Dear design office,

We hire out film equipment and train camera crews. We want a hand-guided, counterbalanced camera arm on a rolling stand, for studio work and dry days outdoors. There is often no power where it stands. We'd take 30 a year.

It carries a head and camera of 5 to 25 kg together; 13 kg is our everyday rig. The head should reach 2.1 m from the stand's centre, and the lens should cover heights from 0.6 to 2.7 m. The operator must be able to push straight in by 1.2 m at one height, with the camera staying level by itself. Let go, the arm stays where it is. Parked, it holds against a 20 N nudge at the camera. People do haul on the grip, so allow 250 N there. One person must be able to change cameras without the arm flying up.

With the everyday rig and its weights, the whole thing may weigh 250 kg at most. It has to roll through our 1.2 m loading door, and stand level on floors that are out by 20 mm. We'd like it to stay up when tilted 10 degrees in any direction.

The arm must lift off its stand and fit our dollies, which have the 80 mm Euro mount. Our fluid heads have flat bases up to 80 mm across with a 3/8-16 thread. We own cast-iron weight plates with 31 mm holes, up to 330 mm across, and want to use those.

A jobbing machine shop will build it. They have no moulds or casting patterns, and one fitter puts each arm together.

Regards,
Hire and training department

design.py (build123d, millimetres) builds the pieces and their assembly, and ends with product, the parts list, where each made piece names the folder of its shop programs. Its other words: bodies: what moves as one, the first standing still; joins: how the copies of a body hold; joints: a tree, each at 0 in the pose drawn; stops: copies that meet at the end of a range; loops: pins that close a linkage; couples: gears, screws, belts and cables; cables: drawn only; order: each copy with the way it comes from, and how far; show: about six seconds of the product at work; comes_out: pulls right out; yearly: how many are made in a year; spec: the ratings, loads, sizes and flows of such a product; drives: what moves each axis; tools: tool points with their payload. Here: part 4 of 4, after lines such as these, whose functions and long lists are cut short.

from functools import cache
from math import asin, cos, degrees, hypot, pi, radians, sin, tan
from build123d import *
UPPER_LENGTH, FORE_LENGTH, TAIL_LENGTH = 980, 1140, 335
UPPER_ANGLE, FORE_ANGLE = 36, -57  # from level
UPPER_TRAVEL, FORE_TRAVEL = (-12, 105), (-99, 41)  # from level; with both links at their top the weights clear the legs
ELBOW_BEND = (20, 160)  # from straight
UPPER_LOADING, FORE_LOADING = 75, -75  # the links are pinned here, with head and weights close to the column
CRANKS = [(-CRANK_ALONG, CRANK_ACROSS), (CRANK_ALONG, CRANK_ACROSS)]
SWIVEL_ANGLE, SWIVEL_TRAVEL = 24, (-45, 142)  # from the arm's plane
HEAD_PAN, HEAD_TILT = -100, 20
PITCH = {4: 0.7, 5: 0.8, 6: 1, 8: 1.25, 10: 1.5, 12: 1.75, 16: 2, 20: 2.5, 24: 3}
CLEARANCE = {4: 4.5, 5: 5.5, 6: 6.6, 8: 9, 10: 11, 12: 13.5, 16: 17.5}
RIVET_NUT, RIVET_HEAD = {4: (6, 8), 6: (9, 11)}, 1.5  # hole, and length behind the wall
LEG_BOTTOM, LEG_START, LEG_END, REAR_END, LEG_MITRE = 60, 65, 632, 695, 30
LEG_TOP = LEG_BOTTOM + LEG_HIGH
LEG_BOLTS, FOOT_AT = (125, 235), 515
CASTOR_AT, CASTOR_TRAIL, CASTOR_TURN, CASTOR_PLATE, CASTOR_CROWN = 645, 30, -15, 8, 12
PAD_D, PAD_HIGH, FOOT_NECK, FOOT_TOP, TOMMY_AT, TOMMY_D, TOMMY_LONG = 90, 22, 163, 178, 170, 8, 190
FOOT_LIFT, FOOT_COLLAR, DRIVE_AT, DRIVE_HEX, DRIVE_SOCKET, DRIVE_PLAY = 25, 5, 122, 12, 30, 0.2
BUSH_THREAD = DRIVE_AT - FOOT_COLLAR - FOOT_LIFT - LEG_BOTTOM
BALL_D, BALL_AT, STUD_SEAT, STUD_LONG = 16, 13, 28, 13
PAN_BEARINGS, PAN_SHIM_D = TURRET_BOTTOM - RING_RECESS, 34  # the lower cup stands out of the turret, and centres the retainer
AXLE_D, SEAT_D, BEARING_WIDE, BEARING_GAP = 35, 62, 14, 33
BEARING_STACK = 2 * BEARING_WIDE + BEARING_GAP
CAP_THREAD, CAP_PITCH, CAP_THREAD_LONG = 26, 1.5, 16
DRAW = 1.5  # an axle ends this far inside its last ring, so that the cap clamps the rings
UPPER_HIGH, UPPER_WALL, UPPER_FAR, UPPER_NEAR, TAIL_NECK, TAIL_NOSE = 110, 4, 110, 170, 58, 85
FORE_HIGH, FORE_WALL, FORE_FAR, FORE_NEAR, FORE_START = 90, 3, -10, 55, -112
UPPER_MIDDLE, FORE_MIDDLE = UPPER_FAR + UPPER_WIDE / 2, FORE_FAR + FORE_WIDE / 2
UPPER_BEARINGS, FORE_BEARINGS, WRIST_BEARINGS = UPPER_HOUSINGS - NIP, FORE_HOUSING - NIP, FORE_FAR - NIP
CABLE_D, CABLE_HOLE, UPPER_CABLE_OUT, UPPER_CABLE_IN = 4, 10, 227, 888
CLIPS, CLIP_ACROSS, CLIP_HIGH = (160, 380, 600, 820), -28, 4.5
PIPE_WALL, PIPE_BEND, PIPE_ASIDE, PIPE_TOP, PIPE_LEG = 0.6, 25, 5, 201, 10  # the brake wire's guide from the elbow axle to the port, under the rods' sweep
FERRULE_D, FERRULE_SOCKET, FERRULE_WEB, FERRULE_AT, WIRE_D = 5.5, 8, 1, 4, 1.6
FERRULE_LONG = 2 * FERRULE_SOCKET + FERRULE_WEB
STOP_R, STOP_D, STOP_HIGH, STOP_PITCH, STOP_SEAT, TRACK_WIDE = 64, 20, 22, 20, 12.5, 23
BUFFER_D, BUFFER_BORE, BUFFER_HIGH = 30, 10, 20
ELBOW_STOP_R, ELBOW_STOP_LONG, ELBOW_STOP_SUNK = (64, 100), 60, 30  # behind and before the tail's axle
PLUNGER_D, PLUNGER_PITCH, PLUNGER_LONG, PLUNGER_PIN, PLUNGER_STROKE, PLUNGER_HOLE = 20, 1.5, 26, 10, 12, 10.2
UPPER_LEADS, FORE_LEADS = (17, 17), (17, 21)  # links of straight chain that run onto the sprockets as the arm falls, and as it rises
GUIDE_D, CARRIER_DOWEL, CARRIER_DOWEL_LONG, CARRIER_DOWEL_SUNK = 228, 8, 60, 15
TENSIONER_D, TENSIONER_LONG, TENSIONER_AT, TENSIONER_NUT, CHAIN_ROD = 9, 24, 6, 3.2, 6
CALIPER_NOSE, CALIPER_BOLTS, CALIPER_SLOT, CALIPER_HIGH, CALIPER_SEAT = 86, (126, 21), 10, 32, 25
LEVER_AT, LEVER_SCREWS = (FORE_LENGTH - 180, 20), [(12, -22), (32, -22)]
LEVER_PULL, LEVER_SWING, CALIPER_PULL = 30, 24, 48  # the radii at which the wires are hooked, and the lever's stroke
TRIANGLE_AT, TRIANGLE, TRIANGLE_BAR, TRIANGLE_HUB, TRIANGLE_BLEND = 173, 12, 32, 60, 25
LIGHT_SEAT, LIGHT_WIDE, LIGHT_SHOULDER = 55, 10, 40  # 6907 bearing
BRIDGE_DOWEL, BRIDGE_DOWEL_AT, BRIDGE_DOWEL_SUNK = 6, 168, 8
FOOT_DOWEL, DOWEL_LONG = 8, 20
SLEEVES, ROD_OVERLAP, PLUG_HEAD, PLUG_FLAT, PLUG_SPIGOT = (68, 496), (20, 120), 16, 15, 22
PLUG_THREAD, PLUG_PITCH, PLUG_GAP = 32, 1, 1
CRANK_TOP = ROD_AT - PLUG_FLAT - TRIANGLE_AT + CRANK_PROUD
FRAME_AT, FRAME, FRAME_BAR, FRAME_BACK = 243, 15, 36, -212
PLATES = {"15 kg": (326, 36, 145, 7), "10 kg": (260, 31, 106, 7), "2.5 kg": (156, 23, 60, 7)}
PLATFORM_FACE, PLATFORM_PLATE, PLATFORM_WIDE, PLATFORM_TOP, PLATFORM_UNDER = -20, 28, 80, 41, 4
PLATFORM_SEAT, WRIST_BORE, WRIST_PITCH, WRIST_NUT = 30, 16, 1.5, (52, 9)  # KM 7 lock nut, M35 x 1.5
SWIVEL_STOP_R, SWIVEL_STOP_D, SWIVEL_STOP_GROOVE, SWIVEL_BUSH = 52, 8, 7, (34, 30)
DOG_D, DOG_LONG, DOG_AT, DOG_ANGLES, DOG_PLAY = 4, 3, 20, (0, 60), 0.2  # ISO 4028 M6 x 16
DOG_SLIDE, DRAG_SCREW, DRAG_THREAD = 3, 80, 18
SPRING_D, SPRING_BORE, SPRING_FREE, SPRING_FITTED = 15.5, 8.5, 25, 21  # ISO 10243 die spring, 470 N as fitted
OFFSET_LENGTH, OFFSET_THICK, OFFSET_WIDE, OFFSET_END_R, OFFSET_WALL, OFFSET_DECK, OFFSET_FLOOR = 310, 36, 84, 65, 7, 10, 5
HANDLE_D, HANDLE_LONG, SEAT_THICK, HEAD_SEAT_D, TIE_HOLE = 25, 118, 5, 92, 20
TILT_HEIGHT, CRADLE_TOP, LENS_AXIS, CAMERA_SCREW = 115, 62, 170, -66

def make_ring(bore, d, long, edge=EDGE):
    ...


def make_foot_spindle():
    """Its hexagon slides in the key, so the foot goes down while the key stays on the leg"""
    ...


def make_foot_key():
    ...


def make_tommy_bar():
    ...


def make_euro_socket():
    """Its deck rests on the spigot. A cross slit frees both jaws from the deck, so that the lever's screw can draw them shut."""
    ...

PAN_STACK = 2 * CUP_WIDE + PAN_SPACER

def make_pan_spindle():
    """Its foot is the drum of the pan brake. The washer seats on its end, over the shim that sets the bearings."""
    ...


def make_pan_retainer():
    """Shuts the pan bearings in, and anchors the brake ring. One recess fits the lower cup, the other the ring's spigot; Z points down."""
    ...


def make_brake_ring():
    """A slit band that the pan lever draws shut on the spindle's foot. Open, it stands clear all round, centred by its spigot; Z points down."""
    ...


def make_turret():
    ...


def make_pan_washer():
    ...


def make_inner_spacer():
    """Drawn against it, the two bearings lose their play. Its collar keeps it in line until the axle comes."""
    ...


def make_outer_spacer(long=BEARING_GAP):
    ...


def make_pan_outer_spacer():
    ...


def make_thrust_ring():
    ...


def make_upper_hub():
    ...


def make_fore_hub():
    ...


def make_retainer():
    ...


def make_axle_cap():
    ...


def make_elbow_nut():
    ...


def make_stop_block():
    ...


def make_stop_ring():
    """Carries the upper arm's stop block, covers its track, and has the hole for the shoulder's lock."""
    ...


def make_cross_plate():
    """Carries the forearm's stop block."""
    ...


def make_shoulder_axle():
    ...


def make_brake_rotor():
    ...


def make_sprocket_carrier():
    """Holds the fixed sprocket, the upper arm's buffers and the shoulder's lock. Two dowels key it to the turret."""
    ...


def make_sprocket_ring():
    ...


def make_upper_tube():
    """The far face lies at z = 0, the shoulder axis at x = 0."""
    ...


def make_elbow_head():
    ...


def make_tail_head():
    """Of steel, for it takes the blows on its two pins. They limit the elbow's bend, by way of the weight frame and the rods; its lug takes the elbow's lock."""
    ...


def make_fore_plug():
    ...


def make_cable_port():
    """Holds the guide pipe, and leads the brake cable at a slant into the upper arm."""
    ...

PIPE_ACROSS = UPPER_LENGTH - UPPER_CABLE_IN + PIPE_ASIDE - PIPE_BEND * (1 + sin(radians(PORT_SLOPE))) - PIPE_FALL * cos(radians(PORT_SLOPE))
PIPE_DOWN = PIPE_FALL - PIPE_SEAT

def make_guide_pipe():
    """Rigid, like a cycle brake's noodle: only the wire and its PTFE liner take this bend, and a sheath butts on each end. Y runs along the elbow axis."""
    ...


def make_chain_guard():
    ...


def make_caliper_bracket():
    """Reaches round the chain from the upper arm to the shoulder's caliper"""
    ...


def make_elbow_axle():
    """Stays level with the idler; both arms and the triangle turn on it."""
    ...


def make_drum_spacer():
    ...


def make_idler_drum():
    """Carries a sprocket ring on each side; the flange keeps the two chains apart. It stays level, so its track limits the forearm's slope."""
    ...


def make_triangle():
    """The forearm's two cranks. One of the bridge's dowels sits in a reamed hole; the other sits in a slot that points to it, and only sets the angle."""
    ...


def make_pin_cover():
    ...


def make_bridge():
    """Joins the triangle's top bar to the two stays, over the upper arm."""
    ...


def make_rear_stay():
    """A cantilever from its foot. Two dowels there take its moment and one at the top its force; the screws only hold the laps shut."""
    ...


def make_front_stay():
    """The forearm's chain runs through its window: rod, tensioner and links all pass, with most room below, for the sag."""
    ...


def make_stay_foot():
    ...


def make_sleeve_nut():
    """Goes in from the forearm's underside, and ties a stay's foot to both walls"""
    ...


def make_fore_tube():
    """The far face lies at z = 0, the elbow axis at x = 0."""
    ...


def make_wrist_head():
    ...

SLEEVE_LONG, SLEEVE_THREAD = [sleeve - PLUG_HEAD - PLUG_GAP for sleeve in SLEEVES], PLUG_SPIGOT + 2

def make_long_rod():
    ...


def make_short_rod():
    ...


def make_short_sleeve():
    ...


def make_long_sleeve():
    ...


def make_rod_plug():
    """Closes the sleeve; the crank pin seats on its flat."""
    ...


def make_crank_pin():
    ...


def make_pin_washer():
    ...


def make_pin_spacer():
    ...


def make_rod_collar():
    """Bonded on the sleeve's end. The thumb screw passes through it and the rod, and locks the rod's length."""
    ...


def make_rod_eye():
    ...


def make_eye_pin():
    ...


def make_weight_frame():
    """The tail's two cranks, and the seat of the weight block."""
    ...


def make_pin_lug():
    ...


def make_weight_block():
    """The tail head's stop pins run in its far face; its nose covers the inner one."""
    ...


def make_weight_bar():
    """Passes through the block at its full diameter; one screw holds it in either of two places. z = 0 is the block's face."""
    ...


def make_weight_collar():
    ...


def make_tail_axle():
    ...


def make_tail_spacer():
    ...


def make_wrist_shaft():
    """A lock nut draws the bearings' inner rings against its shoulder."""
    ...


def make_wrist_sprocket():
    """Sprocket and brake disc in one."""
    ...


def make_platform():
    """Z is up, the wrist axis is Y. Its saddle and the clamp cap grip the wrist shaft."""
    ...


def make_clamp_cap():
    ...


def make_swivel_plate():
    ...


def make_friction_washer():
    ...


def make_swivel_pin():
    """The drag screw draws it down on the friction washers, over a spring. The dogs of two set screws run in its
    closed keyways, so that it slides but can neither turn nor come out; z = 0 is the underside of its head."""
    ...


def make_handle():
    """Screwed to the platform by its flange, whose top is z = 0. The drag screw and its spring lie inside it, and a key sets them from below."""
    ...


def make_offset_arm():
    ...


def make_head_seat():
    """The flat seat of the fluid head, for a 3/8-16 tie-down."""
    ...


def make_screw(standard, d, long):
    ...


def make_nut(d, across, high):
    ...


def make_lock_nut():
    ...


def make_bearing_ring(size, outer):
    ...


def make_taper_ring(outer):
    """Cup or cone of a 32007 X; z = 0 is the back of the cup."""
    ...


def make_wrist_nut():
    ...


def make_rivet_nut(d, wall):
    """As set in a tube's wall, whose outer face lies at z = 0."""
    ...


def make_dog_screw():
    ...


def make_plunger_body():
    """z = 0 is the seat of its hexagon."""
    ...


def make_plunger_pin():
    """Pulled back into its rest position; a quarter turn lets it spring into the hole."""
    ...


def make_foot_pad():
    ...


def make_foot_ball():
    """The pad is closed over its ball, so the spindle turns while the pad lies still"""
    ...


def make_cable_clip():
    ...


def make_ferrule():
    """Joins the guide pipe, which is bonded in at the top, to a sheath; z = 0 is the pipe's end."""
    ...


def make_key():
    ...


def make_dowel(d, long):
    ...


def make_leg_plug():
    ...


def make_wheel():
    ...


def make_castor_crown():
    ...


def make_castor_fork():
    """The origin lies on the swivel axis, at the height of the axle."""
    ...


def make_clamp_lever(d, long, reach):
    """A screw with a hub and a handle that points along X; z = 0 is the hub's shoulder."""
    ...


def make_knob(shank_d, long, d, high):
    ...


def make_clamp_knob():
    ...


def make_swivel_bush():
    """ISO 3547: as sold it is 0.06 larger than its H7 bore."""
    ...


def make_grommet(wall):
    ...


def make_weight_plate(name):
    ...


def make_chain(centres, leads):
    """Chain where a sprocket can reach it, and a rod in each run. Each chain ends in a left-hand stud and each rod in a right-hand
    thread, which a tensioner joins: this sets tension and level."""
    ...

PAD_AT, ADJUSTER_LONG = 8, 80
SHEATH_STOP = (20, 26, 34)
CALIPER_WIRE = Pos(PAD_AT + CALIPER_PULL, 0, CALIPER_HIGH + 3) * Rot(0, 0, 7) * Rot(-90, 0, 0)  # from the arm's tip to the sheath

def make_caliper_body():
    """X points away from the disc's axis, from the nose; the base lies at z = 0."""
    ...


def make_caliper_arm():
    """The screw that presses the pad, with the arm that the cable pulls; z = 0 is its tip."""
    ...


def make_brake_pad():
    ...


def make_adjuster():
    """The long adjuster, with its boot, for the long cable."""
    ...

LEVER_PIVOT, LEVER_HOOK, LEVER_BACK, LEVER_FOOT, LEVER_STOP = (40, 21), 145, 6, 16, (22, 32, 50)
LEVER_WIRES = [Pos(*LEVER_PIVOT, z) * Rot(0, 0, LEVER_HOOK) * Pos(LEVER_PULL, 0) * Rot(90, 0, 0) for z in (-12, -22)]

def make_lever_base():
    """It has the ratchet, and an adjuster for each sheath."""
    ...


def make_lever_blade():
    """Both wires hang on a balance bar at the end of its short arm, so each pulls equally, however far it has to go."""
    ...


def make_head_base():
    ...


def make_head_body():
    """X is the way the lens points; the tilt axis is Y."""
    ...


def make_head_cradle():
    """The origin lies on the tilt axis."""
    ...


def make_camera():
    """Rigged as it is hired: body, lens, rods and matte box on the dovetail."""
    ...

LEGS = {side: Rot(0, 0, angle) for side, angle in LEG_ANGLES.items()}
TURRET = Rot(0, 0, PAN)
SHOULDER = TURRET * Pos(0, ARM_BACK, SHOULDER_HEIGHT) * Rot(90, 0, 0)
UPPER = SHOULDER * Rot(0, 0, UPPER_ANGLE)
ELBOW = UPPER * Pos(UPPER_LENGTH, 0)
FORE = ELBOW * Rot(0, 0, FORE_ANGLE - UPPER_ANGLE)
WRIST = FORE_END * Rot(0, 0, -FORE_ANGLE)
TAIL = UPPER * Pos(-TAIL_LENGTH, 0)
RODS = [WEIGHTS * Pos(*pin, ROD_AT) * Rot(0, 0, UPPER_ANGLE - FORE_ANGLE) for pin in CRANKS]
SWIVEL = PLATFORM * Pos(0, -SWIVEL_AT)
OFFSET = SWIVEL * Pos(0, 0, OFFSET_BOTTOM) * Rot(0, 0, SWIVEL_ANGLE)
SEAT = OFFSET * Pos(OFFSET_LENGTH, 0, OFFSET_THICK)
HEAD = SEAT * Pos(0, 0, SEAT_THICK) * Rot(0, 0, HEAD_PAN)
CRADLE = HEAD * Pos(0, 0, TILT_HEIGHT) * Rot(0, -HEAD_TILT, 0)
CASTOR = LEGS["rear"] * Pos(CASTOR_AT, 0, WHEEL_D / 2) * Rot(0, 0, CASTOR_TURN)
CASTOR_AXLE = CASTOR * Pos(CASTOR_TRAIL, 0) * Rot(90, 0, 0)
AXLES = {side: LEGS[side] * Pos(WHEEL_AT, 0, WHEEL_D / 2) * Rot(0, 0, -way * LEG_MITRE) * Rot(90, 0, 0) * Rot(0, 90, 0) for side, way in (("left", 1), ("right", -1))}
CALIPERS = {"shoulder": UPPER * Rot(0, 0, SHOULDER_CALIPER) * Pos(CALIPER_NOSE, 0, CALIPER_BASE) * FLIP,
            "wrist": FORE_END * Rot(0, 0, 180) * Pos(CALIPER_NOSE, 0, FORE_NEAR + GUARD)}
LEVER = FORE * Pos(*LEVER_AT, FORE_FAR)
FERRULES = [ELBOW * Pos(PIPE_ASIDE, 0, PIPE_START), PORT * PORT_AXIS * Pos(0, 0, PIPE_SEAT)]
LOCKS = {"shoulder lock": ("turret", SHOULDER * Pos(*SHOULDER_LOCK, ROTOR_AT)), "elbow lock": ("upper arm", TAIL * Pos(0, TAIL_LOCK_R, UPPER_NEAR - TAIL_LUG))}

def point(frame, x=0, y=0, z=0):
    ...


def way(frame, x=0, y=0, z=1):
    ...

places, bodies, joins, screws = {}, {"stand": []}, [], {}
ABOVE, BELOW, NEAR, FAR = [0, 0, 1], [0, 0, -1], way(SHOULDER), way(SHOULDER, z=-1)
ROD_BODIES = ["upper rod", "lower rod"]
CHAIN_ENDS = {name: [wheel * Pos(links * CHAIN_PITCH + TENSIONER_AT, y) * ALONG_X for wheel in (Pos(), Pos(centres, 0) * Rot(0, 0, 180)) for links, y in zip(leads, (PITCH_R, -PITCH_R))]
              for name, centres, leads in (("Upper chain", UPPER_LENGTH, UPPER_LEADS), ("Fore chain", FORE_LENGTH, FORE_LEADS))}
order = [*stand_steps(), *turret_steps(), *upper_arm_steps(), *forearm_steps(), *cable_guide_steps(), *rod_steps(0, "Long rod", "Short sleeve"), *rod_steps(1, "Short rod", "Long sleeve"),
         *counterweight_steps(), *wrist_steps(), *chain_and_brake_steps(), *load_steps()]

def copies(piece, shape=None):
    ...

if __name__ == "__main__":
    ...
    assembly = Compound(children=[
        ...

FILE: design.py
        *copies("Lock nut", make_lock_nut()),  # Lock nut
        *copies("Castor crown", make_castor_crown()),  # Castor crown
        *copies("Castor fork", make_castor_fork()),  # Castor fork
        *copies("Castor wheel", make_wheel()),  # Castor wheel
        *copies("Leg plug", make_leg_plug()),  # Leg plug
        *copies("Foot spindle", make_foot_spindle()),  # Foot spindle
        *copies("Foot ball", make_foot_ball()),  # Foot ball
        *copies("Foot pad", make_foot_pad()),  # Foot pad
        *copies("Foot key", make_foot_key()),  # Foot key
        *copies("Tommy bar", make_tommy_bar()),  # Tommy bar
        *copies("Euro socket", make_euro_socket()),  # Euro socket
        *copies("Clamp lever", make_clamp_lever(8, 40, 34)),  # Clamp lever

        *copies("Pan spindle", make_pan_spindle()),  # Pan spindle
        *copies("Turret", make_turret()),  # Turret
        *copies("Bearing 32007 outer", make_taper_ring(outer=True)),  # Bearing 32007 outer
        *copies("Bearing 32007 inner", make_taper_ring(outer=False)),  # Bearing 32007 inner
        *copies("Bearing 6007 outer", make_bearing_ring(6007, outer=True)),  # Bearing 6007 outer
        *copies("Bearing 6007 inner", make_bearing_ring(6007, outer=False)),  # Bearing 6007 inner
        *copies("Pan outer spacer", make_pan_outer_spacer()),  # Pan outer spacer
        *copies("Pan shim", make_ring(CLEARANCE[10], PAN_SHIM_D, DRAW, edge=0)),  # Pan shim
        *copies("Pan retainer", make_pan_retainer()),  # Pan retainer
        *copies("Brake ring", make_brake_ring()),  # Brake ring
        *copies("Pan washer", make_pan_washer()),  # Pan washer
        *copies("Pan lever", make_clamp_lever(8, 50, 46)),  # Pan lever
        *copies("Shoulder axle", make_shoulder_axle()),  # Shoulder axle
        *copies("Brake rotor", make_brake_rotor()),  # Brake rotor
        *copies("Sprocket carrier", make_sprocket_carrier()),  # Sprocket carrier
        *copies("Carrier dowel", make_dowel(CARRIER_DOWEL, CARRIER_DOWEL_LONG)),  # Carrier dowel
        *copies("Buffer", make_ring(BUFFER_BORE, BUFFER_D, BUFFER_HIGH, edge=1)),  # Buffer
        *copies("Plunger body", make_plunger_body()),  # Plunger body
        *copies("Plunger pin", make_plunger_pin()),  # Plunger pin
        *copies("Sprocket ring", make_sprocket_ring()),  # Sprocket ring
        *copies("Upper tube", make_upper_tube()),  # Upper tube
        *copies("Upper rivet nut M4", make_rivet_nut(4, UPPER_WALL)),  # Upper rivet nut M4
        *copies("Upper rivet nut M6", make_rivet_nut(6, UPPER_WALL)),  # Upper rivet nut M6
        *copies("Stop ring", make_stop_ring()),  # Stop ring
        *copies("Stop block", make_stop_block()),  # Stop block
        *copies("Caliper bracket", make_caliper_bracket()),  # Caliper bracket
        *copies("Upper hub", make_upper_hub()),  # Upper hub
        *copies("Outer spacer", make_outer_spacer()),  # Outer spacer
        *copies("Inner spacer", make_inner_spacer()),  # Inner spacer
        *copies("Retainer", make_retainer()),  # Retainer
        *copies("Tail head", make_tail_head()),  # Tail head
        *copies("Elbow head", make_elbow_head()),  # Elbow head
        *copies("Chain guard", make_chain_guard()),  # Chain guard
        *copies("Elbow stop", make_dowel(STOP_D, ELBOW_STOP_LONG)),  # Elbow stop
        *copies("Upper grommet", make_grommet(UPPER_WALL)),  # Upper grommet
        *copies("Cable port", make_cable_port()),  # Cable port
        *copies("Guide pipe", make_guide_pipe()),  # Guide pipe
        *copies("Ferrule", make_ferrule()),  # Ferrule
        *copies("Axle cap", make_axle_cap()),  # Axle cap
        *copies("Fore tube", make_fore_tube()),  # Fore tube
        *copies("Fore rivet nut M4", make_rivet_nut(4, FORE_WALL)),  # Fore rivet nut M4
        *copies("Fore rivet nut M6", make_rivet_nut(6, FORE_WALL)),  # Fore rivet nut M6
        *copies("Lever base", make_lever_base()),  # Lever base
        *copies("Lever blade", make_lever_blade()),  # Lever blade
        *copies("Cross plate", make_cross_plate()),  # Cross plate
        *copies("Sleeve nut", make_sleeve_nut()),  # Sleeve nut
        *copies("Stay foot", make_stay_foot()),  # Stay foot
        *copies("Front stay", make_front_stay()),  # Front stay
        *copies("Rear stay", make_rear_stay()),  # Rear stay
        *copies("Bridge", make_bridge()),  # Bridge
        *copies("Bridge dowel", make_dowel(BRIDGE_DOWEL, DOWEL_LONG)),  # Bridge dowel
        *copies("Foot dowel", make_dowel(FOOT_DOWEL, DOWEL_LONG)),  # Foot dowel
        *copies("Fore hub", make_fore_hub()),  # Fore hub
        *copies("Fore plug", make_fore_plug()),  # Fore plug
        *copies("Wrist head", make_wrist_head()),  # Wrist head
        *copies("Cable clip", make_cable_clip()),  # Cable clip
        *copies("Elbow axle", make_elbow_axle()),  # Elbow axle
        *copies("Drum spacer", make_drum_spacer()),  # Drum spacer
        *copies("Idler drum", make_idler_drum()),  # Idler drum
        *copies("Triangle", make_triangle()),  # Triangle
        *copies("Bearing 6907 outer", make_bearing_ring(6907, outer=True)),  # Bearing 6907 outer
        *copies("Bearing 6907 inner", make_bearing_ring(6907, outer=False)),  # Bearing 6907 inner
        *copies("Bearing 3203 outer", make_bearing_ring(3203, outer=True)),  # Bearing 3203 outer
        *copies("Bearing 3203 inner", make_bearing_ring(3203, outer=False)),  # Bearing 3203 inner
        *copies("Pin cover", make_pin_cover()),  # Pin cover
        *copies("Crank pin", make_crank_pin()),  # Crank pin
        *copies("Pin washer", make_pin_washer()),  # Pin washer
        *copies("Thrust ring", make_thrust_ring()),  # Thrust ring
        *copies("Elbow nut", make_elbow_nut()),  # Elbow nut
        *copies("Rod eye", make_rod_eye()),  # Rod eye
        *copies("Bearing 6203 outer", make_bearing_ring(6203, outer=True)),  # Bearing 6203 outer
        *copies("Bearing 6203 inner", make_bearing_ring(6203, outer=False)),  # Bearing 6203 inner
        *copies("Long rod", make_long_rod()),  # Long rod
        *copies("Rod collar", make_rod_collar()),  # Rod collar
        *copies("Thumb screw", make_clamp_lever(6, 40, 20)),  # Thumb screw
        *copies("Short sleeve", make_short_sleeve()),  # Short sleeve
        *copies("Rod plug", make_rod_plug()),  # Rod plug
        *copies("Short rod", make_short_rod()),  # Short rod
        *copies("Long sleeve", make_long_sleeve()),  # Long sleeve
        *copies("Weight block", make_weight_block()),  # Weight block
        *copies("Weight frame", make_weight_frame()),  # Weight frame
        *copies("Pin lug", make_pin_lug()),  # Pin lug
        *copies("Eye pin", make_eye_pin()),  # Eye pin
        *copies("Pin spacer", make_pin_spacer()),  # Pin spacer
        *copies("Tail axle", make_tail_axle()),  # Tail axle
        *copies("Tail spacer", make_tail_spacer()),  # Tail spacer
        *copies("Weight bar", make_weight_bar()),  # Weight bar
        *copies("Wrist shaft", make_wrist_shaft()),  # Wrist shaft
        *copies("Wrist sprocket", make_wrist_sprocket()),  # Wrist sprocket
        *copies("Wrist nut", make_wrist_nut()),  # Wrist nut
        *copies("Key", make_key()),  # Key
        *copies("Platform", make_platform()),  # Platform
        *copies("Clamp cap", make_clamp_cap()),  # Clamp cap
        *copies("Clamp knob", make_clamp_knob()),  # Clamp knob
        *copies("Swivel stop", make_dowel(SWIVEL_STOP_D, 24)),  # Swivel stop
        *copies("Swivel plate", make_swivel_plate()),  # Swivel plate
        *copies("Friction washer", make_friction_washer()),  # Friction washer
        *copies("Offset arm", make_offset_arm()),  # Offset arm
        *copies("Swivel bush", make_swivel_bush()),  # Swivel bush
        *copies("Swivel pin", make_swivel_pin()),  # Swivel pin
        *copies("Dog screw", make_dog_screw()),  # Dog screw
        *copies("Drag spring", make_ring(SPRING_BORE, SPRING_D, SPRING_FITTED, edge=0)),  # Drag spring
        *copies("Drag screw", make_screw("ISO4762", 8, DRAG_SCREW)),  # Drag screw
        *copies("Handle", make_handle()),  # Handle
        *copies("Upper chain", make_chain(UPPER_LENGTH, UPPER_LEADS)),  # Upper chain
        *copies("Fore chain", make_chain(FORE_LENGTH, FORE_LEADS)),  # Fore chain
        *copies("Chain tensioner", make_nut(CHAIN_ROD, TENSIONER_D, TENSIONER_LONG)),  # Chain tensioner
        *copies("Tensioner nut", make_nut(CHAIN_ROD, 10, TENSIONER_NUT)),  # Tensioner nut
        *copies("Caliper", make_caliper_body()),  # Caliper
        *copies("Brake pad", make_brake_pad()),  # Brake pad
        *copies("Caliper arm", make_caliper_arm()),  # Caliper arm
        *copies("Cable adjuster", make_adjuster()),  # Cable adjuster
        *copies("Head base", make_head_base()),  # Head base
        *copies("Head body", make_head_body()),  # Head body
        *copies("Head cradle", make_head_cradle()),  # Head cradle
        *copies("Head seat", make_head_seat()),  # Head seat
        *copies("Tie down", make_knob(9.525, 30, 54, 33)),  # Tie down
        *copies("Camera", make_camera()),  # Camera
        *copies("Camera screw", make_knob(9.525, 22, 20, 8)),  # Camera screw
        *copies("Plate 15 kg", make_weight_plate("15 kg")),  # Plate 15 kg
        *copies("Plate 10 kg", make_weight_plate("10 kg")),  # Plate 10 kg
        *copies("Plate 2.5 kg", make_weight_plate("2.5 kg")),  # Plate 2.5 kg
        *copies("Weight collar", make_weight_collar()),  # Weight collar
        *copies("Collar lever", make_clamp_lever(6, 10, 42)),  # Collar lever
        *copies("Button screw M4x8"),  # Button screw M4x8
        *copies("Button screw M4x12"),  # Button screw M4x12
        *copies("Button screw M4x20"),  # Button screw M4x20
        *copies("Button screw M5x10"),  # Button screw M5x10
        *copies("Button screw M5x12"),  # Button screw M5x12
        *copies("Button screw M5x16"),  # Button screw M5x16
        *copies("Button screw M6x16"),  # Button screw M6x16
        *copies("Button screw M6x20"),  # Button screw M6x20
        *copies("Button screw M8x20"),  # Button screw M8x20
        *copies("Cap screw M10x25"),  # Cap screw M10x25
        *copies("Cap screw M10x30"),  # Cap screw M10x30
        *copies("Cap screw M12x20"),  # Cap screw M12x20
        *copies("Cap screw M5x25"),  # Cap screw M5x25
        *copies("Cap screw M6x25"),  # Cap screw M6x25
        *copies("Cap screw M6x30"),  # Cap screw M6x30
        *copies("Cap screw M6x40"),  # Cap screw M6x40
        *copies("Cap screw M6x50"),  # Cap screw M6x50
        *copies("Cap screw M8x16"),  # Cap screw M8x16
        *copies("Cap screw M8x20"),  # Cap screw M8x20
        *copies("Cap screw M8x30"),  # Cap screw M8x30
        *copies("Set screw M8x16"),  # Set screw M8x16
        *copies("Sunk screw M10x25"),  # Sunk screw M10x25
        *copies("Sunk screw M12x30"),  # Sunk screw M12x30
        *copies("Sunk screw M4x16"),  # Sunk screw M4x16
        *copies("Sunk screw M5x20"),  # Sunk screw M5x20
        *copies("Sunk screw M6x25"),  # Sunk screw M6x25
        *copies("Sunk screw M8x20"),  # Sunk screw M8x20
    ])

# ================================================================ the product
ALU, HARD_ALU, STEEL, SHAFT_STEEL, DISC_STEEL, FREE_STAINLESS = "aluminium 6061-T6", "aluminium 7075-T6", "mild steel S235", "steel C45", "stainless steel 420", "stainless steel 303"
POWDER, ANODISED, BLUE_BLACK, BRIGHT = "#343436 paint", "#38383a anodised aluminium", "#34343e anodised aluminium", "stainless steel"
MADE = [
    (STEEL, POWDER, ["Left leg", "Right leg", "Rear leg", "Outer cheek", "Inner cheek", "Rear end plate", "Castor plate", "Leg boss", "Foot bush", "Top star", "Bottom star",
                     "Column tube", "Column foot", "Column cap", "Tail head", "Weight frame", "Weight block", "Pin lug"]),
    (STEEL, "blackened steel", ["Retainer", "Pan retainer", "Stop ring", "Cross plate", "Stop block"]),
    (SHAFT_STEEL, "blackened steel", ["Pan spindle", "Pan washer", "Shoulder axle", "Tail axle", "Tail spacer", "Crank pin", "Eye pin", "Pin washer", "Pin spacer", "Thrust ring", "Foot key"]),
    ("alloy steel 42CrMo4", "blackened steel", ["Tommy bar"]),
    (FREE_STAINLESS, BRIGHT, ["Foot spindle", "Euro spigot", "Weight bar", "Weight collar"]),
    (DISC_STEEL, "steel", ["Brake rotor", "Wrist sprocket"]),
    (ALU, ANODISED, ["Euro socket", "Brake ring", "Turret", "Sprocket carrier", "Upper tube", "Caliper bracket", "Chain guard", "Idler drum", "Triangle", "Bridge", "Rear stay", "Front stay", "Stay foot",
                     "Fore tube", "Wrist head", "Long rod", "Short rod", "Short sleeve", "Long sleeve", "Rod plug", "Rod eye", "Platform", "Clamp cap", "Handle", "Offset arm"]),
    (ALU, BLUE_BLACK, ["Elbow head", "Pin cover", "Rod collar"]),
    (ALU, "aluminium", ["Inner spacer", "Outer spacer", "Pan outer spacer", "Drum spacer", "Swivel plate", "Head seat"]),
    (HARD_ALU, BLUE_BLACK, ["Axle cap", "Elbow nut", "Elbow axle", "Wrist shaft"]),
    (HARD_ALU, "#505054 anodised aluminium", ["Sprocket ring"]),
    (HARD_ALU, ANODISED, ["Upper hub", "Fore hub", "Sleeve nut"]),
    (HARD_ALU, "aluminium", ["Swivel pin"]),
    ("stainless steel 304", "black paint", ["Guide pipe"]),
    ("phenolic laminate", "#3a2c22 plastic", ["Friction washer"]),
    ("PA12", "#343436 plastic", ["Fore plug", "Cable port"]),
]
pieces = {name: {"folder": name.lower().replace(" ", "_"), "material": material, "finish": finish} for material, finish, names in MADE for name in names}
pieces |= {name: {"bought": f"{standard} M{d}x{long}", "finish": "blackened steel"} for name, (standard, d, long) in screws.items()}


def thread(male, d, pitch, start, end):
    start, end = (v if isinstance(v, tuple) else (0, 0, v) for v in (start, end))
    return {"male": male, "d": d, "pitch": pitch, "from": start, "to": end}


def unit(name, material, finish, parts, **words):
    """A bought unit; parts gives the grams of each of its pieces."""
    return {piece: {"bought": name, "material": material, "finish": finish, "grams": grams, **words} for piece, grams in parts.items()}


PLUNGER, FOOT = "indexing plunger with rest position, M20 x 1.5, pin 10, stroke 12", "swivel levelling pad 90 with ball stud M10, 10 kN"
pieces |= {
    "Washer M16": {"bought": "ISO7089 M16", "finish": "blackened steel"},
    "Leg bolt": {"bought": "ISO4017 M16x35", "finish": "zinc steel"},
    "Axle bolt": {"bought": "ISO4017 M8x70", "finish": "zinc steel"},
    "Lock nut": {"bought": "ISO7040 M8", "finish": "zinc steel"},
    "Bearing 6203 outer": {"bought": "BEARING 6203"},
    "Bearing 6203 inner": {"bought": "BEARING 6203"},
    **unit("ball bearing 6007-2RS C2, 35 x 62 x 14", "bearing steel 100Cr6", "steel", {"Bearing 6007 outer": 105, "Bearing 6007 inner": 50}),
    **unit("ball bearing 6907-2RS, 35 x 55 x 10", "bearing steel 100Cr6", "steel", {"Bearing 6907 outer": 48, "Bearing 6907 inner": 27}),
    **unit("double-row angular contact ball bearing 3203-2RS, 17 x 40 x 17.5", "bearing steel 100Cr6", "steel", {"Bearing 3203 outer": 68, "Bearing 3203 inner": 28}),
    **unit("tapered roller bearing 32007 X, 35 x 62 x 18, greased, with Nilos ring", "bearing steel 100Cr6", "steel", {"Bearing 32007 outer": 85, "Bearing 32007 inner": 140}),
    **unit("laminated peel shim 11 x 34 x 2, layers of 0.025", "stainless steel 304", BRIGHT, {"Pan shim": 10}),
    **unit("lock nut KM 7, M35 x 1.5", SHAFT_STEEL, "blackened steel", {"Wrist nut": 70}, threads=[thread(False, AXLE_D, WRIST_PITCH, 0, WRIST_NUT[1])]),
    **unit("hardened dowel pin ISO 8734 20 m6 x 60, blackened", "bearing steel 100Cr6", "blackened steel", {"Elbow stop": 146}),
    **unit("hardened dowel pin ISO 8734 8 m6 x 60", "bearing steel 100Cr6", "steel", {"Carrier dowel": 23}),
    **unit("hardened dowel pin ISO 8734 8 m6 x 20", "bearing steel 100Cr6", "steel", {"Foot dowel": 8}),
    **unit("hardened dowel pin ISO 8734 6 m6 x 20", "bearing steel 100Cr6", "steel", {"Bridge dowel": 4}),
    **unit("polyurethane spring DIN ISO 10069, 30 x 10 x 20, 90 Shore A", "TPU", "black rubber", {"Buffer": 15}),
    **unit(PLUNGER, SHAFT_STEEL, "blackened steel", {"Plunger body": 72}, threads=[thread(True, PLUNGER_D, PLUNGER_PITCH, 0, PLUNGER_LONG)]),
    **unit(PLUNGER, SHAFT_STEEL, "blackened steel", {"Plunger pin": 45}),
    **unit(FOOT, STEEL, "#c8860f zinc steel", {"Foot pad": 700}),
    **unit(FOOT, STEEL, "zinc steel", {"Foot ball": 32}, threads=[thread(True, 10, 1.5, STUD_SEAT, STUD_SEAT + STUD_LONG)]),
    **unit("fluted knob screw M16x35", STEEL, "black paint", {"Leg knob": 170}, threads=[thread(True, 16, 2, 0, -35)]),
    **unit("set screw with dog point ISO 4028 M6x16", SHAFT_STEEL, "blackened steel", {"Dog screw": 3}, threads=[thread(True, 6, 1, 0, DOG_LONG - 16)]),
    **unit(f"compression spring for dies ISO 10243, yellow, 16 x 8, free length {SPRING_FREE}, 118 N/mm", "spring steel", "steel", {"Drag spring": 13}),
    **unit(f"socket cap screw M8x{DRAG_SCREW}, self-locking, with nylon patch DIN 267-28", "alloy steel 42CrMo4", "blackened steel", {"Drag screw": 38}, threads=[thread(True, 8, 1.25, 28 - DRAG_SCREW, -DRAG_SCREW)]),
    **{f"{tube} rivet nut M{d}": {"bought": f"countersunk rivet nut M{d} for a {wall} mm wall", "material": "steel DC01", "finish": "zinc steel", "grams": grams, "set": True,
                                  "threads": [thread(False, d, PITCH[d], -wall - 2, -wall - RIVET_NUT[d][1])]}
       for tube, wall in (("Upper", UPPER_WALL), ("Fore", FORE_WALL)) for d, grams in ((4, 1.8), (6, 4.5))},
    **unit("hardened dowel pin ISO 8734 8 m6 x 24", "bearing steel 100Cr6", "steel", {"Swivel stop": 9}),
    **unit("wrapped plain bearing ISO 3547, 30 x 34 x 30, PTFE-lined", "steel DC01", "steel", {"Swivel bush": 46}),
    **unit("grommet for a 10 mm hole in a 4 mm wall", "rubber", "black rubber", {"Upper grommet": 1}),
    **unit("double-ended ferrule for 4 mm Bowden sheath", "brass C360", "brass", {"Ferrule": 1.6}),
    **unit("self-adhesive cable clip 20 x 20", "PA6", "black plastic", {"Cable clip": 1}),
    **unit("parallel key DIN 6885 A 8x7x20", SHAFT_STEEL, "steel", {"Key": 8}),
    **unit("snap-in plug for a 24 mm hole", "LDPE", "black plastic", {"Leg plug": 3}),
    **unit("wheel 90 x 36, polyurethane, ball bearing, with axle bush, 150 kg", "PA6", "#23237a plastic", {"Wheel": 230}),
    **unit("wheel 90 x 36, polyurethane, ball bearing, with axle bush, 150 kg", STEEL, "zinc steel", {"Wheel bush": 50}),
    **unit("swivel castor 90 x 36 with brake, M12 bolt hole, 150 kg", STEEL, "#55555a paint", {"Castor crown": 180, "Castor fork": 420}),
    **unit("swivel castor 90 x 36 with brake, M12 bolt hole, 150 kg", "PA6", "#23237a plastic", {"Castor wheel": 230}),
    **unit("clamping lever M8x40, short handle", "zinc", "black paint", {"Clamp lever": 50}, threads=[thread(True, 8, 1.25, 0, -40)]),
    **unit("clamping lever M8x50", "zinc", "black paint", {"Pan lever": 60}, threads=[thread(True, 8, 1.25, 0, -50)]),
    **unit("clamping lever M6x10", "zinc", "#34343e paint", {"Collar lever": 25}, threads=[thread(True, 6, 1, 0, -10)]),
    **unit("thumb lever M6x40, steel screw with a plain shank", STEEL, "#55555a paint", {"Thumb screw": 20}, threads=[thread(True, 6, 1, -28, -40)]),
    **unit("fluted knob screw M8x40 with hexagon socket", STEEL, "#34343e paint", {"Clamp knob": 35}, threads=[thread(True, 8, 1.25, 0, -40)]),
    **unit("tie-down knob 3/8-16 x 30", ALU, "black paint", {"Tie down": 130}, threads=[thread(True, 9.525, 1.588, 0, -30)]),
    **unit("camera screw 3/8-16 x 22", STEEL, "black paint", {"Camera screw": 20}, threads=[thread(True, 9.525, 1.588, 0, -22)]),
    **unit("roller chain 1/2 x 1/8 and 6 mm rod, cut to length, with M6 right- and left-hand tensioners", SHAFT_STEEL, "#747476 steel",
           {"Upper chain": 740, "Fore chain": 810, "Chain tensioner": 8, "Tensioner nut": 1.5}),
    **unit("cable disc brake caliper", "aluminium A380", "#2a2a2c paint", {"Caliper": 150, "Caliper arm": 30, "Cable adjuster": 15}),
    **unit("cable disc brake caliper", "bakelite", "#4a3a30 plastic", {"Brake pad": 5}),
    **unit("parking brake lever for two cables, with ratchet and balance bar", "aluminium A380", "#2a2a2c paint", {"Lever base": 130, "Lever blade": 55}),
    **unit("fluid head, flat base, with counterbalance spring and locks", "aluminium A356", "#2c2c2e paint", {"Head base": 400, "Head body": 2600, "Head cradle": 2000}),
    **unit("cinema camera with lens, rods and matte box", ALU, "#303032 paint", {"Camera": 8200}),
    **{f"Plate {name}": {"bought": f"weight plate {name}, 31 mm hole", "material": "cast iron", "finish": POWDER, "grams": 1000 * float(name.split()[0])} for name in PLATES},
}
NUT_THREAD, AXLE_TOPS = thread(True, CAP_THREAD, CAP_PITCH, -4, -CAP_THREAD_LONG), {
    "Shoulder axle": UPPER_BEARINGS + BEARING_STACK - DRAW, "Elbow axle": TRIANGLE_AT + LIGHT_WIDE - DRAW - FORE_BEARINGS, "Tail axle": FRAME_AT + FRAME - UPPER_BEARINGS - DRAW}
for name, threads in {
    "Castor crown": [thread(False, 12, 1.75, 0, -CASTOR_CROWN)],
    "Head base": [thread(False, 9.525, 1.588, 0, 20)],
    "Camera": [thread(False, 9.525, 1.588, (CAMERA_SCREW, 0, CRADLE_TOP), (CAMERA_SCREW, 0, CRADLE_TOP + 14))],
    "Foot spindle": [thread(True, 20, 2.5, STUD_SEAT, DRIVE_AT - FOOT_COLLAR - 5)],
    "Foot bush": [thread(False, 20, 2.5, 0, BUSH_THREAD)],
    "Axle cap": [NUT_THREAD],
    "Elbow nut": [NUT_THREAD],
    **{axle: [thread(False, CAP_THREAD, CAP_PITCH, top, top - CAP_THREAD_LONG - 2)] for axle, top in AXLE_TOPS.items()},
    "Crank pin": [thread(True, 12, 1.75, CRANK_TOP + 4, CRANK_TOP + 18)],
    "Rod plug": [thread(False, 12, 1.75, (PLUG_FLAT, 0, 0), (PLUG_FLAT - 20, 0, 0)), thread(True, PLUG_THREAD, PLUG_PITCH, -PLUG_HEAD - 4, -PLUG_HEAD - PLUG_SPIGOT)],
    **{f"{name} sleeve": [thread(False, PLUG_THREAD, PLUG_PITCH, long, long - SLEEVE_THREAD)] for name, long in zip(("Short", "Long"), SLEEVE_LONG)},
    "Wrist shaft": [thread(True, AXLE_D, WRIST_PITCH, PLATFORM_FACE, WRIST_BEARINGS + 0.5)],
    **{chain: [thread(True, CHAIN_ROD, 1, tuple(point(end)), tuple(point(end, z=TENSIONER_LONG + 2 * TENSIONER_NUT))) for end in ends] for chain, ends in CHAIN_ENDS.items()},
    "Chain tensioner": [thread(False, CHAIN_ROD, 1, 0, TENSIONER_LONG)],
    "Tensioner nut": [thread(False, CHAIN_ROD, 1, 0, TENSIONER_NUT)],
}.items():
    pieces[name]["threads"] = threads


def hinge(name, on, moves, frame, z=0, **words):
    return {"name": name, "type": "hinge", "on": on, "moves": moves, "at": point(frame, z=z), "axis": way(frame), **words}


def cable(*stations, d=CABLE_D):
    return {"d": d, "finish": "black rubber", "through": [[body, point(frame, *at), way(frame, *along)] for body, frame, at, along in stations]}


def on_wire(body, frame, long, outward):
    return body, frame, (0, 0, long), (0, 0, outward)


SHOULDER_RANGE = [angle - UPPER_ANGLE for angle in UPPER_TRAVEL]
ELBOW_RANGE = [angle - FORE_ANGLE for angle in FORE_TRAVEL]
RAISED = FORE_TRAVEL[1] + ELBOW_BEND[0] - UPPER_ANGLE  # the shoulder's lift at which the forearm has all its travel
LOADING = {"shoulder": UPPER_LOADING - UPPER_ANGLE, "elbow": FORE_LOADING - FORE_ANGLE}
SWIVEL_RANGE = [angle - SWIVEL_ANGLE for angle in SWIVEL_TRAVEL]
FOOT_RANGE = [mm * 360 / PITCH[20] for mm in (-FOOT_LIFT, LEG_BOTTOM - PAD_HIGH)]
WIRES = {name: frame * CALIPER_WIRE for name, frame in CALIPERS.items()}
FORE_SHEATH = [on_wire("forearm", LEVER * LEVER_WIRES[1], LEVER_STOP[1], 1), on_wire("forearm", LEVER * LEVER_WIRES[1], LEVER_STOP[2], 1),
               ("forearm", LEVER, (50, 84, -37), (-0.2, -0.4, -1)), ("forearm", LEVER, (43, 50, -55), (-0.1, -1, -0.2)), ("forearm", LEVER, (38, -20, -42), (-0.2, -1, 0.5)),
               ("forearm", LEVER, (-20, CLIP_ACROSS - LEVER_AT[1], -CLIP_HIGH), (-1, 0, 0)), *[("forearm", FORE, (x, CLIP_ACROSS, FORE_FAR - CLIP_HIGH), (-1, 0, 0)) for x in CLIPS[::-1]],
               ("forearm", FORE, (50, -8, FORE_FAR - 54), (-1, 0.2, 0)), ("idler", ELBOW, (0, 0, FORE_FAR - 12), (0, 0, 1)),
               on_wire("upper arm", FERRULES[0], -FERRULE_LONG, 1), on_wire("upper arm", FERRULES[0], -FERRULE_WEB, 1)]
IN_PIPE = [on_wire("upper arm", FERRULES[0], PIPE_LEG, 1), *[("upper arm", ELBOW, (PIPE_ASIDE - PIPE_BEND - x, 0, PIPE_TOP), (-1, 0, 0)) for x in (0, PIPE_ACROSS)],
           on_wire("upper arm", FERRULES[1], PIPE_DOWN, -1)]

UPPER_SHEATH = [on_wire("upper arm", FERRULES[1], -FERRULE_WEB, -1), on_wire("upper arm", FERRULES[1], -2 * FERRULE_LONG, -1), ("upper arm", UPPER, (UPPER_CABLE_IN - 90, 0, UPPER_MIDDLE), (-1, 0, 0)),
                ("upper arm", UPPER, (UPPER_CABLE_OUT + 50, 18, UPPER_MIDDLE), (-1, 0, 0)), ("upper arm", UPPER, (UPPER_CABLE_OUT, UPPER_HIGH / 2 - 2, UPPER_MIDDLE), (-0.15, 1, 0)),
                ("upper arm", UPPER, (UPPER_CABLE_OUT - 20, 77, 134), (-1, 0.55, -0.4)), ("upper arm", UPPER, (26, 175, 60), (-1, 0.5, -0.4)),
                *[on_wire("upper arm", WIRES["shoulder"], SHEATH_STOP[2] + long, -1) for long in (ADJUSTER_LONG, 0)]]

product = {
    "name": "Nutron camera arm",
    "yearly": 30,
    "pieces": pieces,
    "bodies": bodies,
    "joins": joins,
    # The operator's hand moves the arm: it has no motors, so there are no drives.
    # As on a palletiser, the elbow is counted from the level idler: it is the forearm's own slope, and the idler's buffers end it.
    # The buffers in the weight block limit the bend between the two links as well; with the shoulder RAISED both pairs are met together.
    # The brakes keep the slope of each balanced link against the level sprockets. The two locks carry the unbalance while it is loaded.
    "joints": [
        hinge("pan", "stand", "turret", TURRET, PAN_BEARINGS + PAN_STACK / 2, holds_by=["Brake ring-1", "Pan spindle-1"]),
        hinge("shoulder", "turret", "upper arm", SHOULDER, UPPER_MIDDLE, range=SHOULDER_RANGE, after={"elbow": 22}, holds_by=["Brake pad-1", "Brake rotor-1"]),
        hinge("idler", "upper arm", "idler", ELBOW, UPPER_MIDDLE),
        hinge("elbow", "idler", "forearm", ELBOW, FORE_MIDDLE, range=ELBOW_RANGE, after={"shoulder": RAISED}, holds_by=["Brake pad-3", "Wrist sprocket-1"]),
        hinge("wrist", "forearm", "wrist", WRIST, FORE_MIDDLE),
        hinge("tail", "upper arm", "weight frame", TAIL, UPPER_MIDDLE),
        *[hinge(body, "forearm", body, FORE * Pos(*pin), TRIANGLE_AT + TRIANGLE / 2) for body, pin in zip(ROD_BODIES, CRANKS)],
        hinge("swivel", "wrist", "offset arm", OFFSET, OFFSET_THICK / 2, range=SWIVEL_RANGE, holds_by=["Friction washer-1", "Offset arm-1"]),
        hinge("head pan", "offset arm", "head", HEAD, 30),
        hinge("head tilt", "head", "cradle", CRADLE * Rot(90, 0, 0), range=[-90 - HEAD_TILT, 90 - HEAD_TILT], holds_by=["Head body-1", "Head cradle-1"]),
        hinge("brake lever", "forearm", "brake lever", LEVER * Pos(*LEVER_PIVOT), -LEVER_BACK, range=[0, LEVER_SWING], holds_by=["Lever base-1", "Lever blade-1"]),
        *[hinge(name, body, name, frame, PLUNGER_LONG / 2, range=[0, PLUNGER_STROKE], after=LOADING, holds_by=[f"Plunger body-{k}", f"Plunger pin-{k}"]) | {"type": "slide"}
          for k, (name, (body, frame)) in enumerate(LOCKS.items(), 1)],
        *[hinge(f"{name} brake", body, f"{name} brake", frame * Pos(PAD_AT, 0), CALIPER_HIGH - 8) for (name, frame), body in zip(CALIPERS.items(), ("upper arm", "forearm"))],
        *[hinge(f"{side} wheel", "stand", f"{side} wheel", axle) for side, axle in AXLES.items()],
        hinge("castor", "stand", "castor", CASTOR, 63),
        hinge("castor wheel", "castor", "castor wheel", CASTOR_AXLE),
        *[hinge(f"{side} foot", "stand", f"{side} foot", leg * Pos(FOOT_AT, 0), LEG_BOTTOM + 20, range=FOOT_RANGE, after={f"{side} key": FOOT_LIFT}) | {"type": "screw", "pitch": PITCH[20]} for side, leg in LEGS.items()],
        *[hinge(f"{side} pad", f"{side} foot", f"{side} pad", leg * Pos(FOOT_AT, 0), BALL_AT, range=[-8, 8], slack=True) | {"type": "ball"} for side, leg in LEGS.items()],
        *[hinge(f"{side} key", f"{side} foot", f"{side} key", leg * Pos(FOOT_AT, 0), DRIVE_AT, range=[0, LEG_TOP - DRIVE_AT + 5]) | {"type": "slide", "comes_out": True} for side, leg in LEGS.items()],
    ],
    "loops": [{"between": [body, "weight frame"], "at": point(frame), "axis": NEAR} for body, frame in zip(ROD_BODIES, RODS)],
    # Each chain runs round a sprocket that keeps its direction, so the next one turns back on its link by the link's own angle.
    "couples": [
        {"follows": "idler", "drive": "shoulder", "ratio": -1, "between": ["Sprocket ring-2", "Sprocket ring-1"], "belt": "Upper chain-1"},
        {"follows": "wrist", "drive": "elbow", "ratio": -1, "between": ["Wrist sprocket-1", "Sprocket ring-3"], "belt": "Fore chain-1"},
        *[{"follows": f"{name} brake", "drive": "brake lever", "ratio": LEVER_PULL / CALIPER_PULL, "cable": True} for name in CALIPERS],
    ],
    "stops": [
        *[{"joint": "shoulder", "at": end, "between": ["Stop block-1", f"Buffer-{k}"]} for k, end in enumerate(SHOULDER_RANGE, 1)],
        *[{"joint": "elbow", "at": end, "between": ["Stop block-2", f"Buffer-{k}"]} for k, end in enumerate(ELBOW_RANGE, 3)],
        *[{"joint": "elbow", "at": end, "between": [f"Elbow stop-{k}", f"Buffer-{k + 4}"]} for k, end in enumerate(ELBOW_RANGE[::-1], 1)],
        *[{"joint": f"{side} foot", "at": FOOT_RANGE[0], "between": [f"Foot spindle-{k}", f"Foot bush-{k}"]} for k, side in enumerate(LEGS, 1)],
        *[{"joint": "swivel", "at": end, "between": ["Offset arm-1", "Swivel stop-1"]} for end in SWIVEL_RANGE],
    ],
    # The arm has no supply, board or sensor; the camera runs on its own battery.
    # Two PTFE-lined Bowden cables run from the lever: one under the forearm to the wrist's caliper, one along the forearm's far face,
    # through the elbow axle and the upper arm to the shoulder's. That one has two sheaths, which butt on the guide pipe at the elbow; the first is free to turn in its ferrule.
    # The second is laid in before the heads are bonded; a new wire is pushed through all three.
    "cables": [
        cable(on_wire("brake lever", LEVER * LEVER_WIRES[0], 0, 1), on_wire("forearm", LEVER * LEVER_WIRES[0], LEVER_STOP[2], 1),
              ("forearm", LEVER, (52, 88, -26), (0, -0.2, -1)), ("forearm", LEVER, (48, 58, -44), (0, -1, -0.2)), ("forearm", LEVER, (48, -30, -36), (0, -1, 0.4)),
              ("forearm", LEVER, (47, -70, 6), (0, -0.1, 1)), ("forearm", LEVER, (45, -71, 86), (0, 0, 1)),  # under the forearm
              on_wire("forearm", WIRES["wrist"], SHEATH_STOP[2], -1), on_wire("wrist brake", WIRES["wrist"], 0, -1)),
        cable(on_wire("brake lever", LEVER * LEVER_WIRES[1], 0, 1), *FORE_SHEATH, *IN_PIPE, *UPPER_SHEATH, on_wire("shoulder brake", WIRES["shoulder"], 0, -1), d=WIRE_D),
        cable(*FORE_SHEATH),
        cable(*UPPER_SHEATH),
    ],
    "drives": [],
    # All the weights hang on one side of a narrow base. So the arm is loaded with the weights panned over a leg, the feet are wound down no further
    # than the floor needs, so that the wheels back them up, and over 15 kg of payload each leg gets a 20 kg sandbag, as is usual on set.
    # The four plates on the bar balance this head and camera, 13 kg. Drawn out to BAR_FULL, it takes five plates of 15 kg and 1.5 kg of small ones, which balance 25 kg.
    "tools": [{"on": "Head seat-1", "at": point(SEAT, z=SEAT_THICK), "payload_kg": 25}],
    "order": order,  # screws, axle caps, crank pins, the wrist nut, ball studs and dog screws go in with threadlocker
    "show": [
        {"move": {"shoulder": -18, "elbow": 48, "head tilt": -25, "head pan": 40}, "seconds": 1.5},
        {"move": {"pan": 70, "shoulder": 35, "elbow": 80, "swivel": 50, "head tilt": -55}, "seconds": 1.8},
        {"move": {"pan": 25, "shoulder": 25, "elbow": -15, "head pan": 100, "head tilt": -10}, "seconds": 1.5},
        {"move": {"pan": 0, "shoulder": 0, "elbow": 0, "swivel": 0, "head pan": 0, "head tilt": 0}, "seconds": 1.5},
    ],
    "spec": {
        "grams": 200000,
        "loads": [{"on": "Head seat-1", "newtons": 250, "way": BELOW, "at": point(SEAT, z=SEAT_THICK)},
                  {"on": "Handle-1", "newtons": 250, "way": way(WRIST, 1, 0, 0), "at": point(SWIVEL, z=-HANDLE_LONG / 2)}],
    },
}
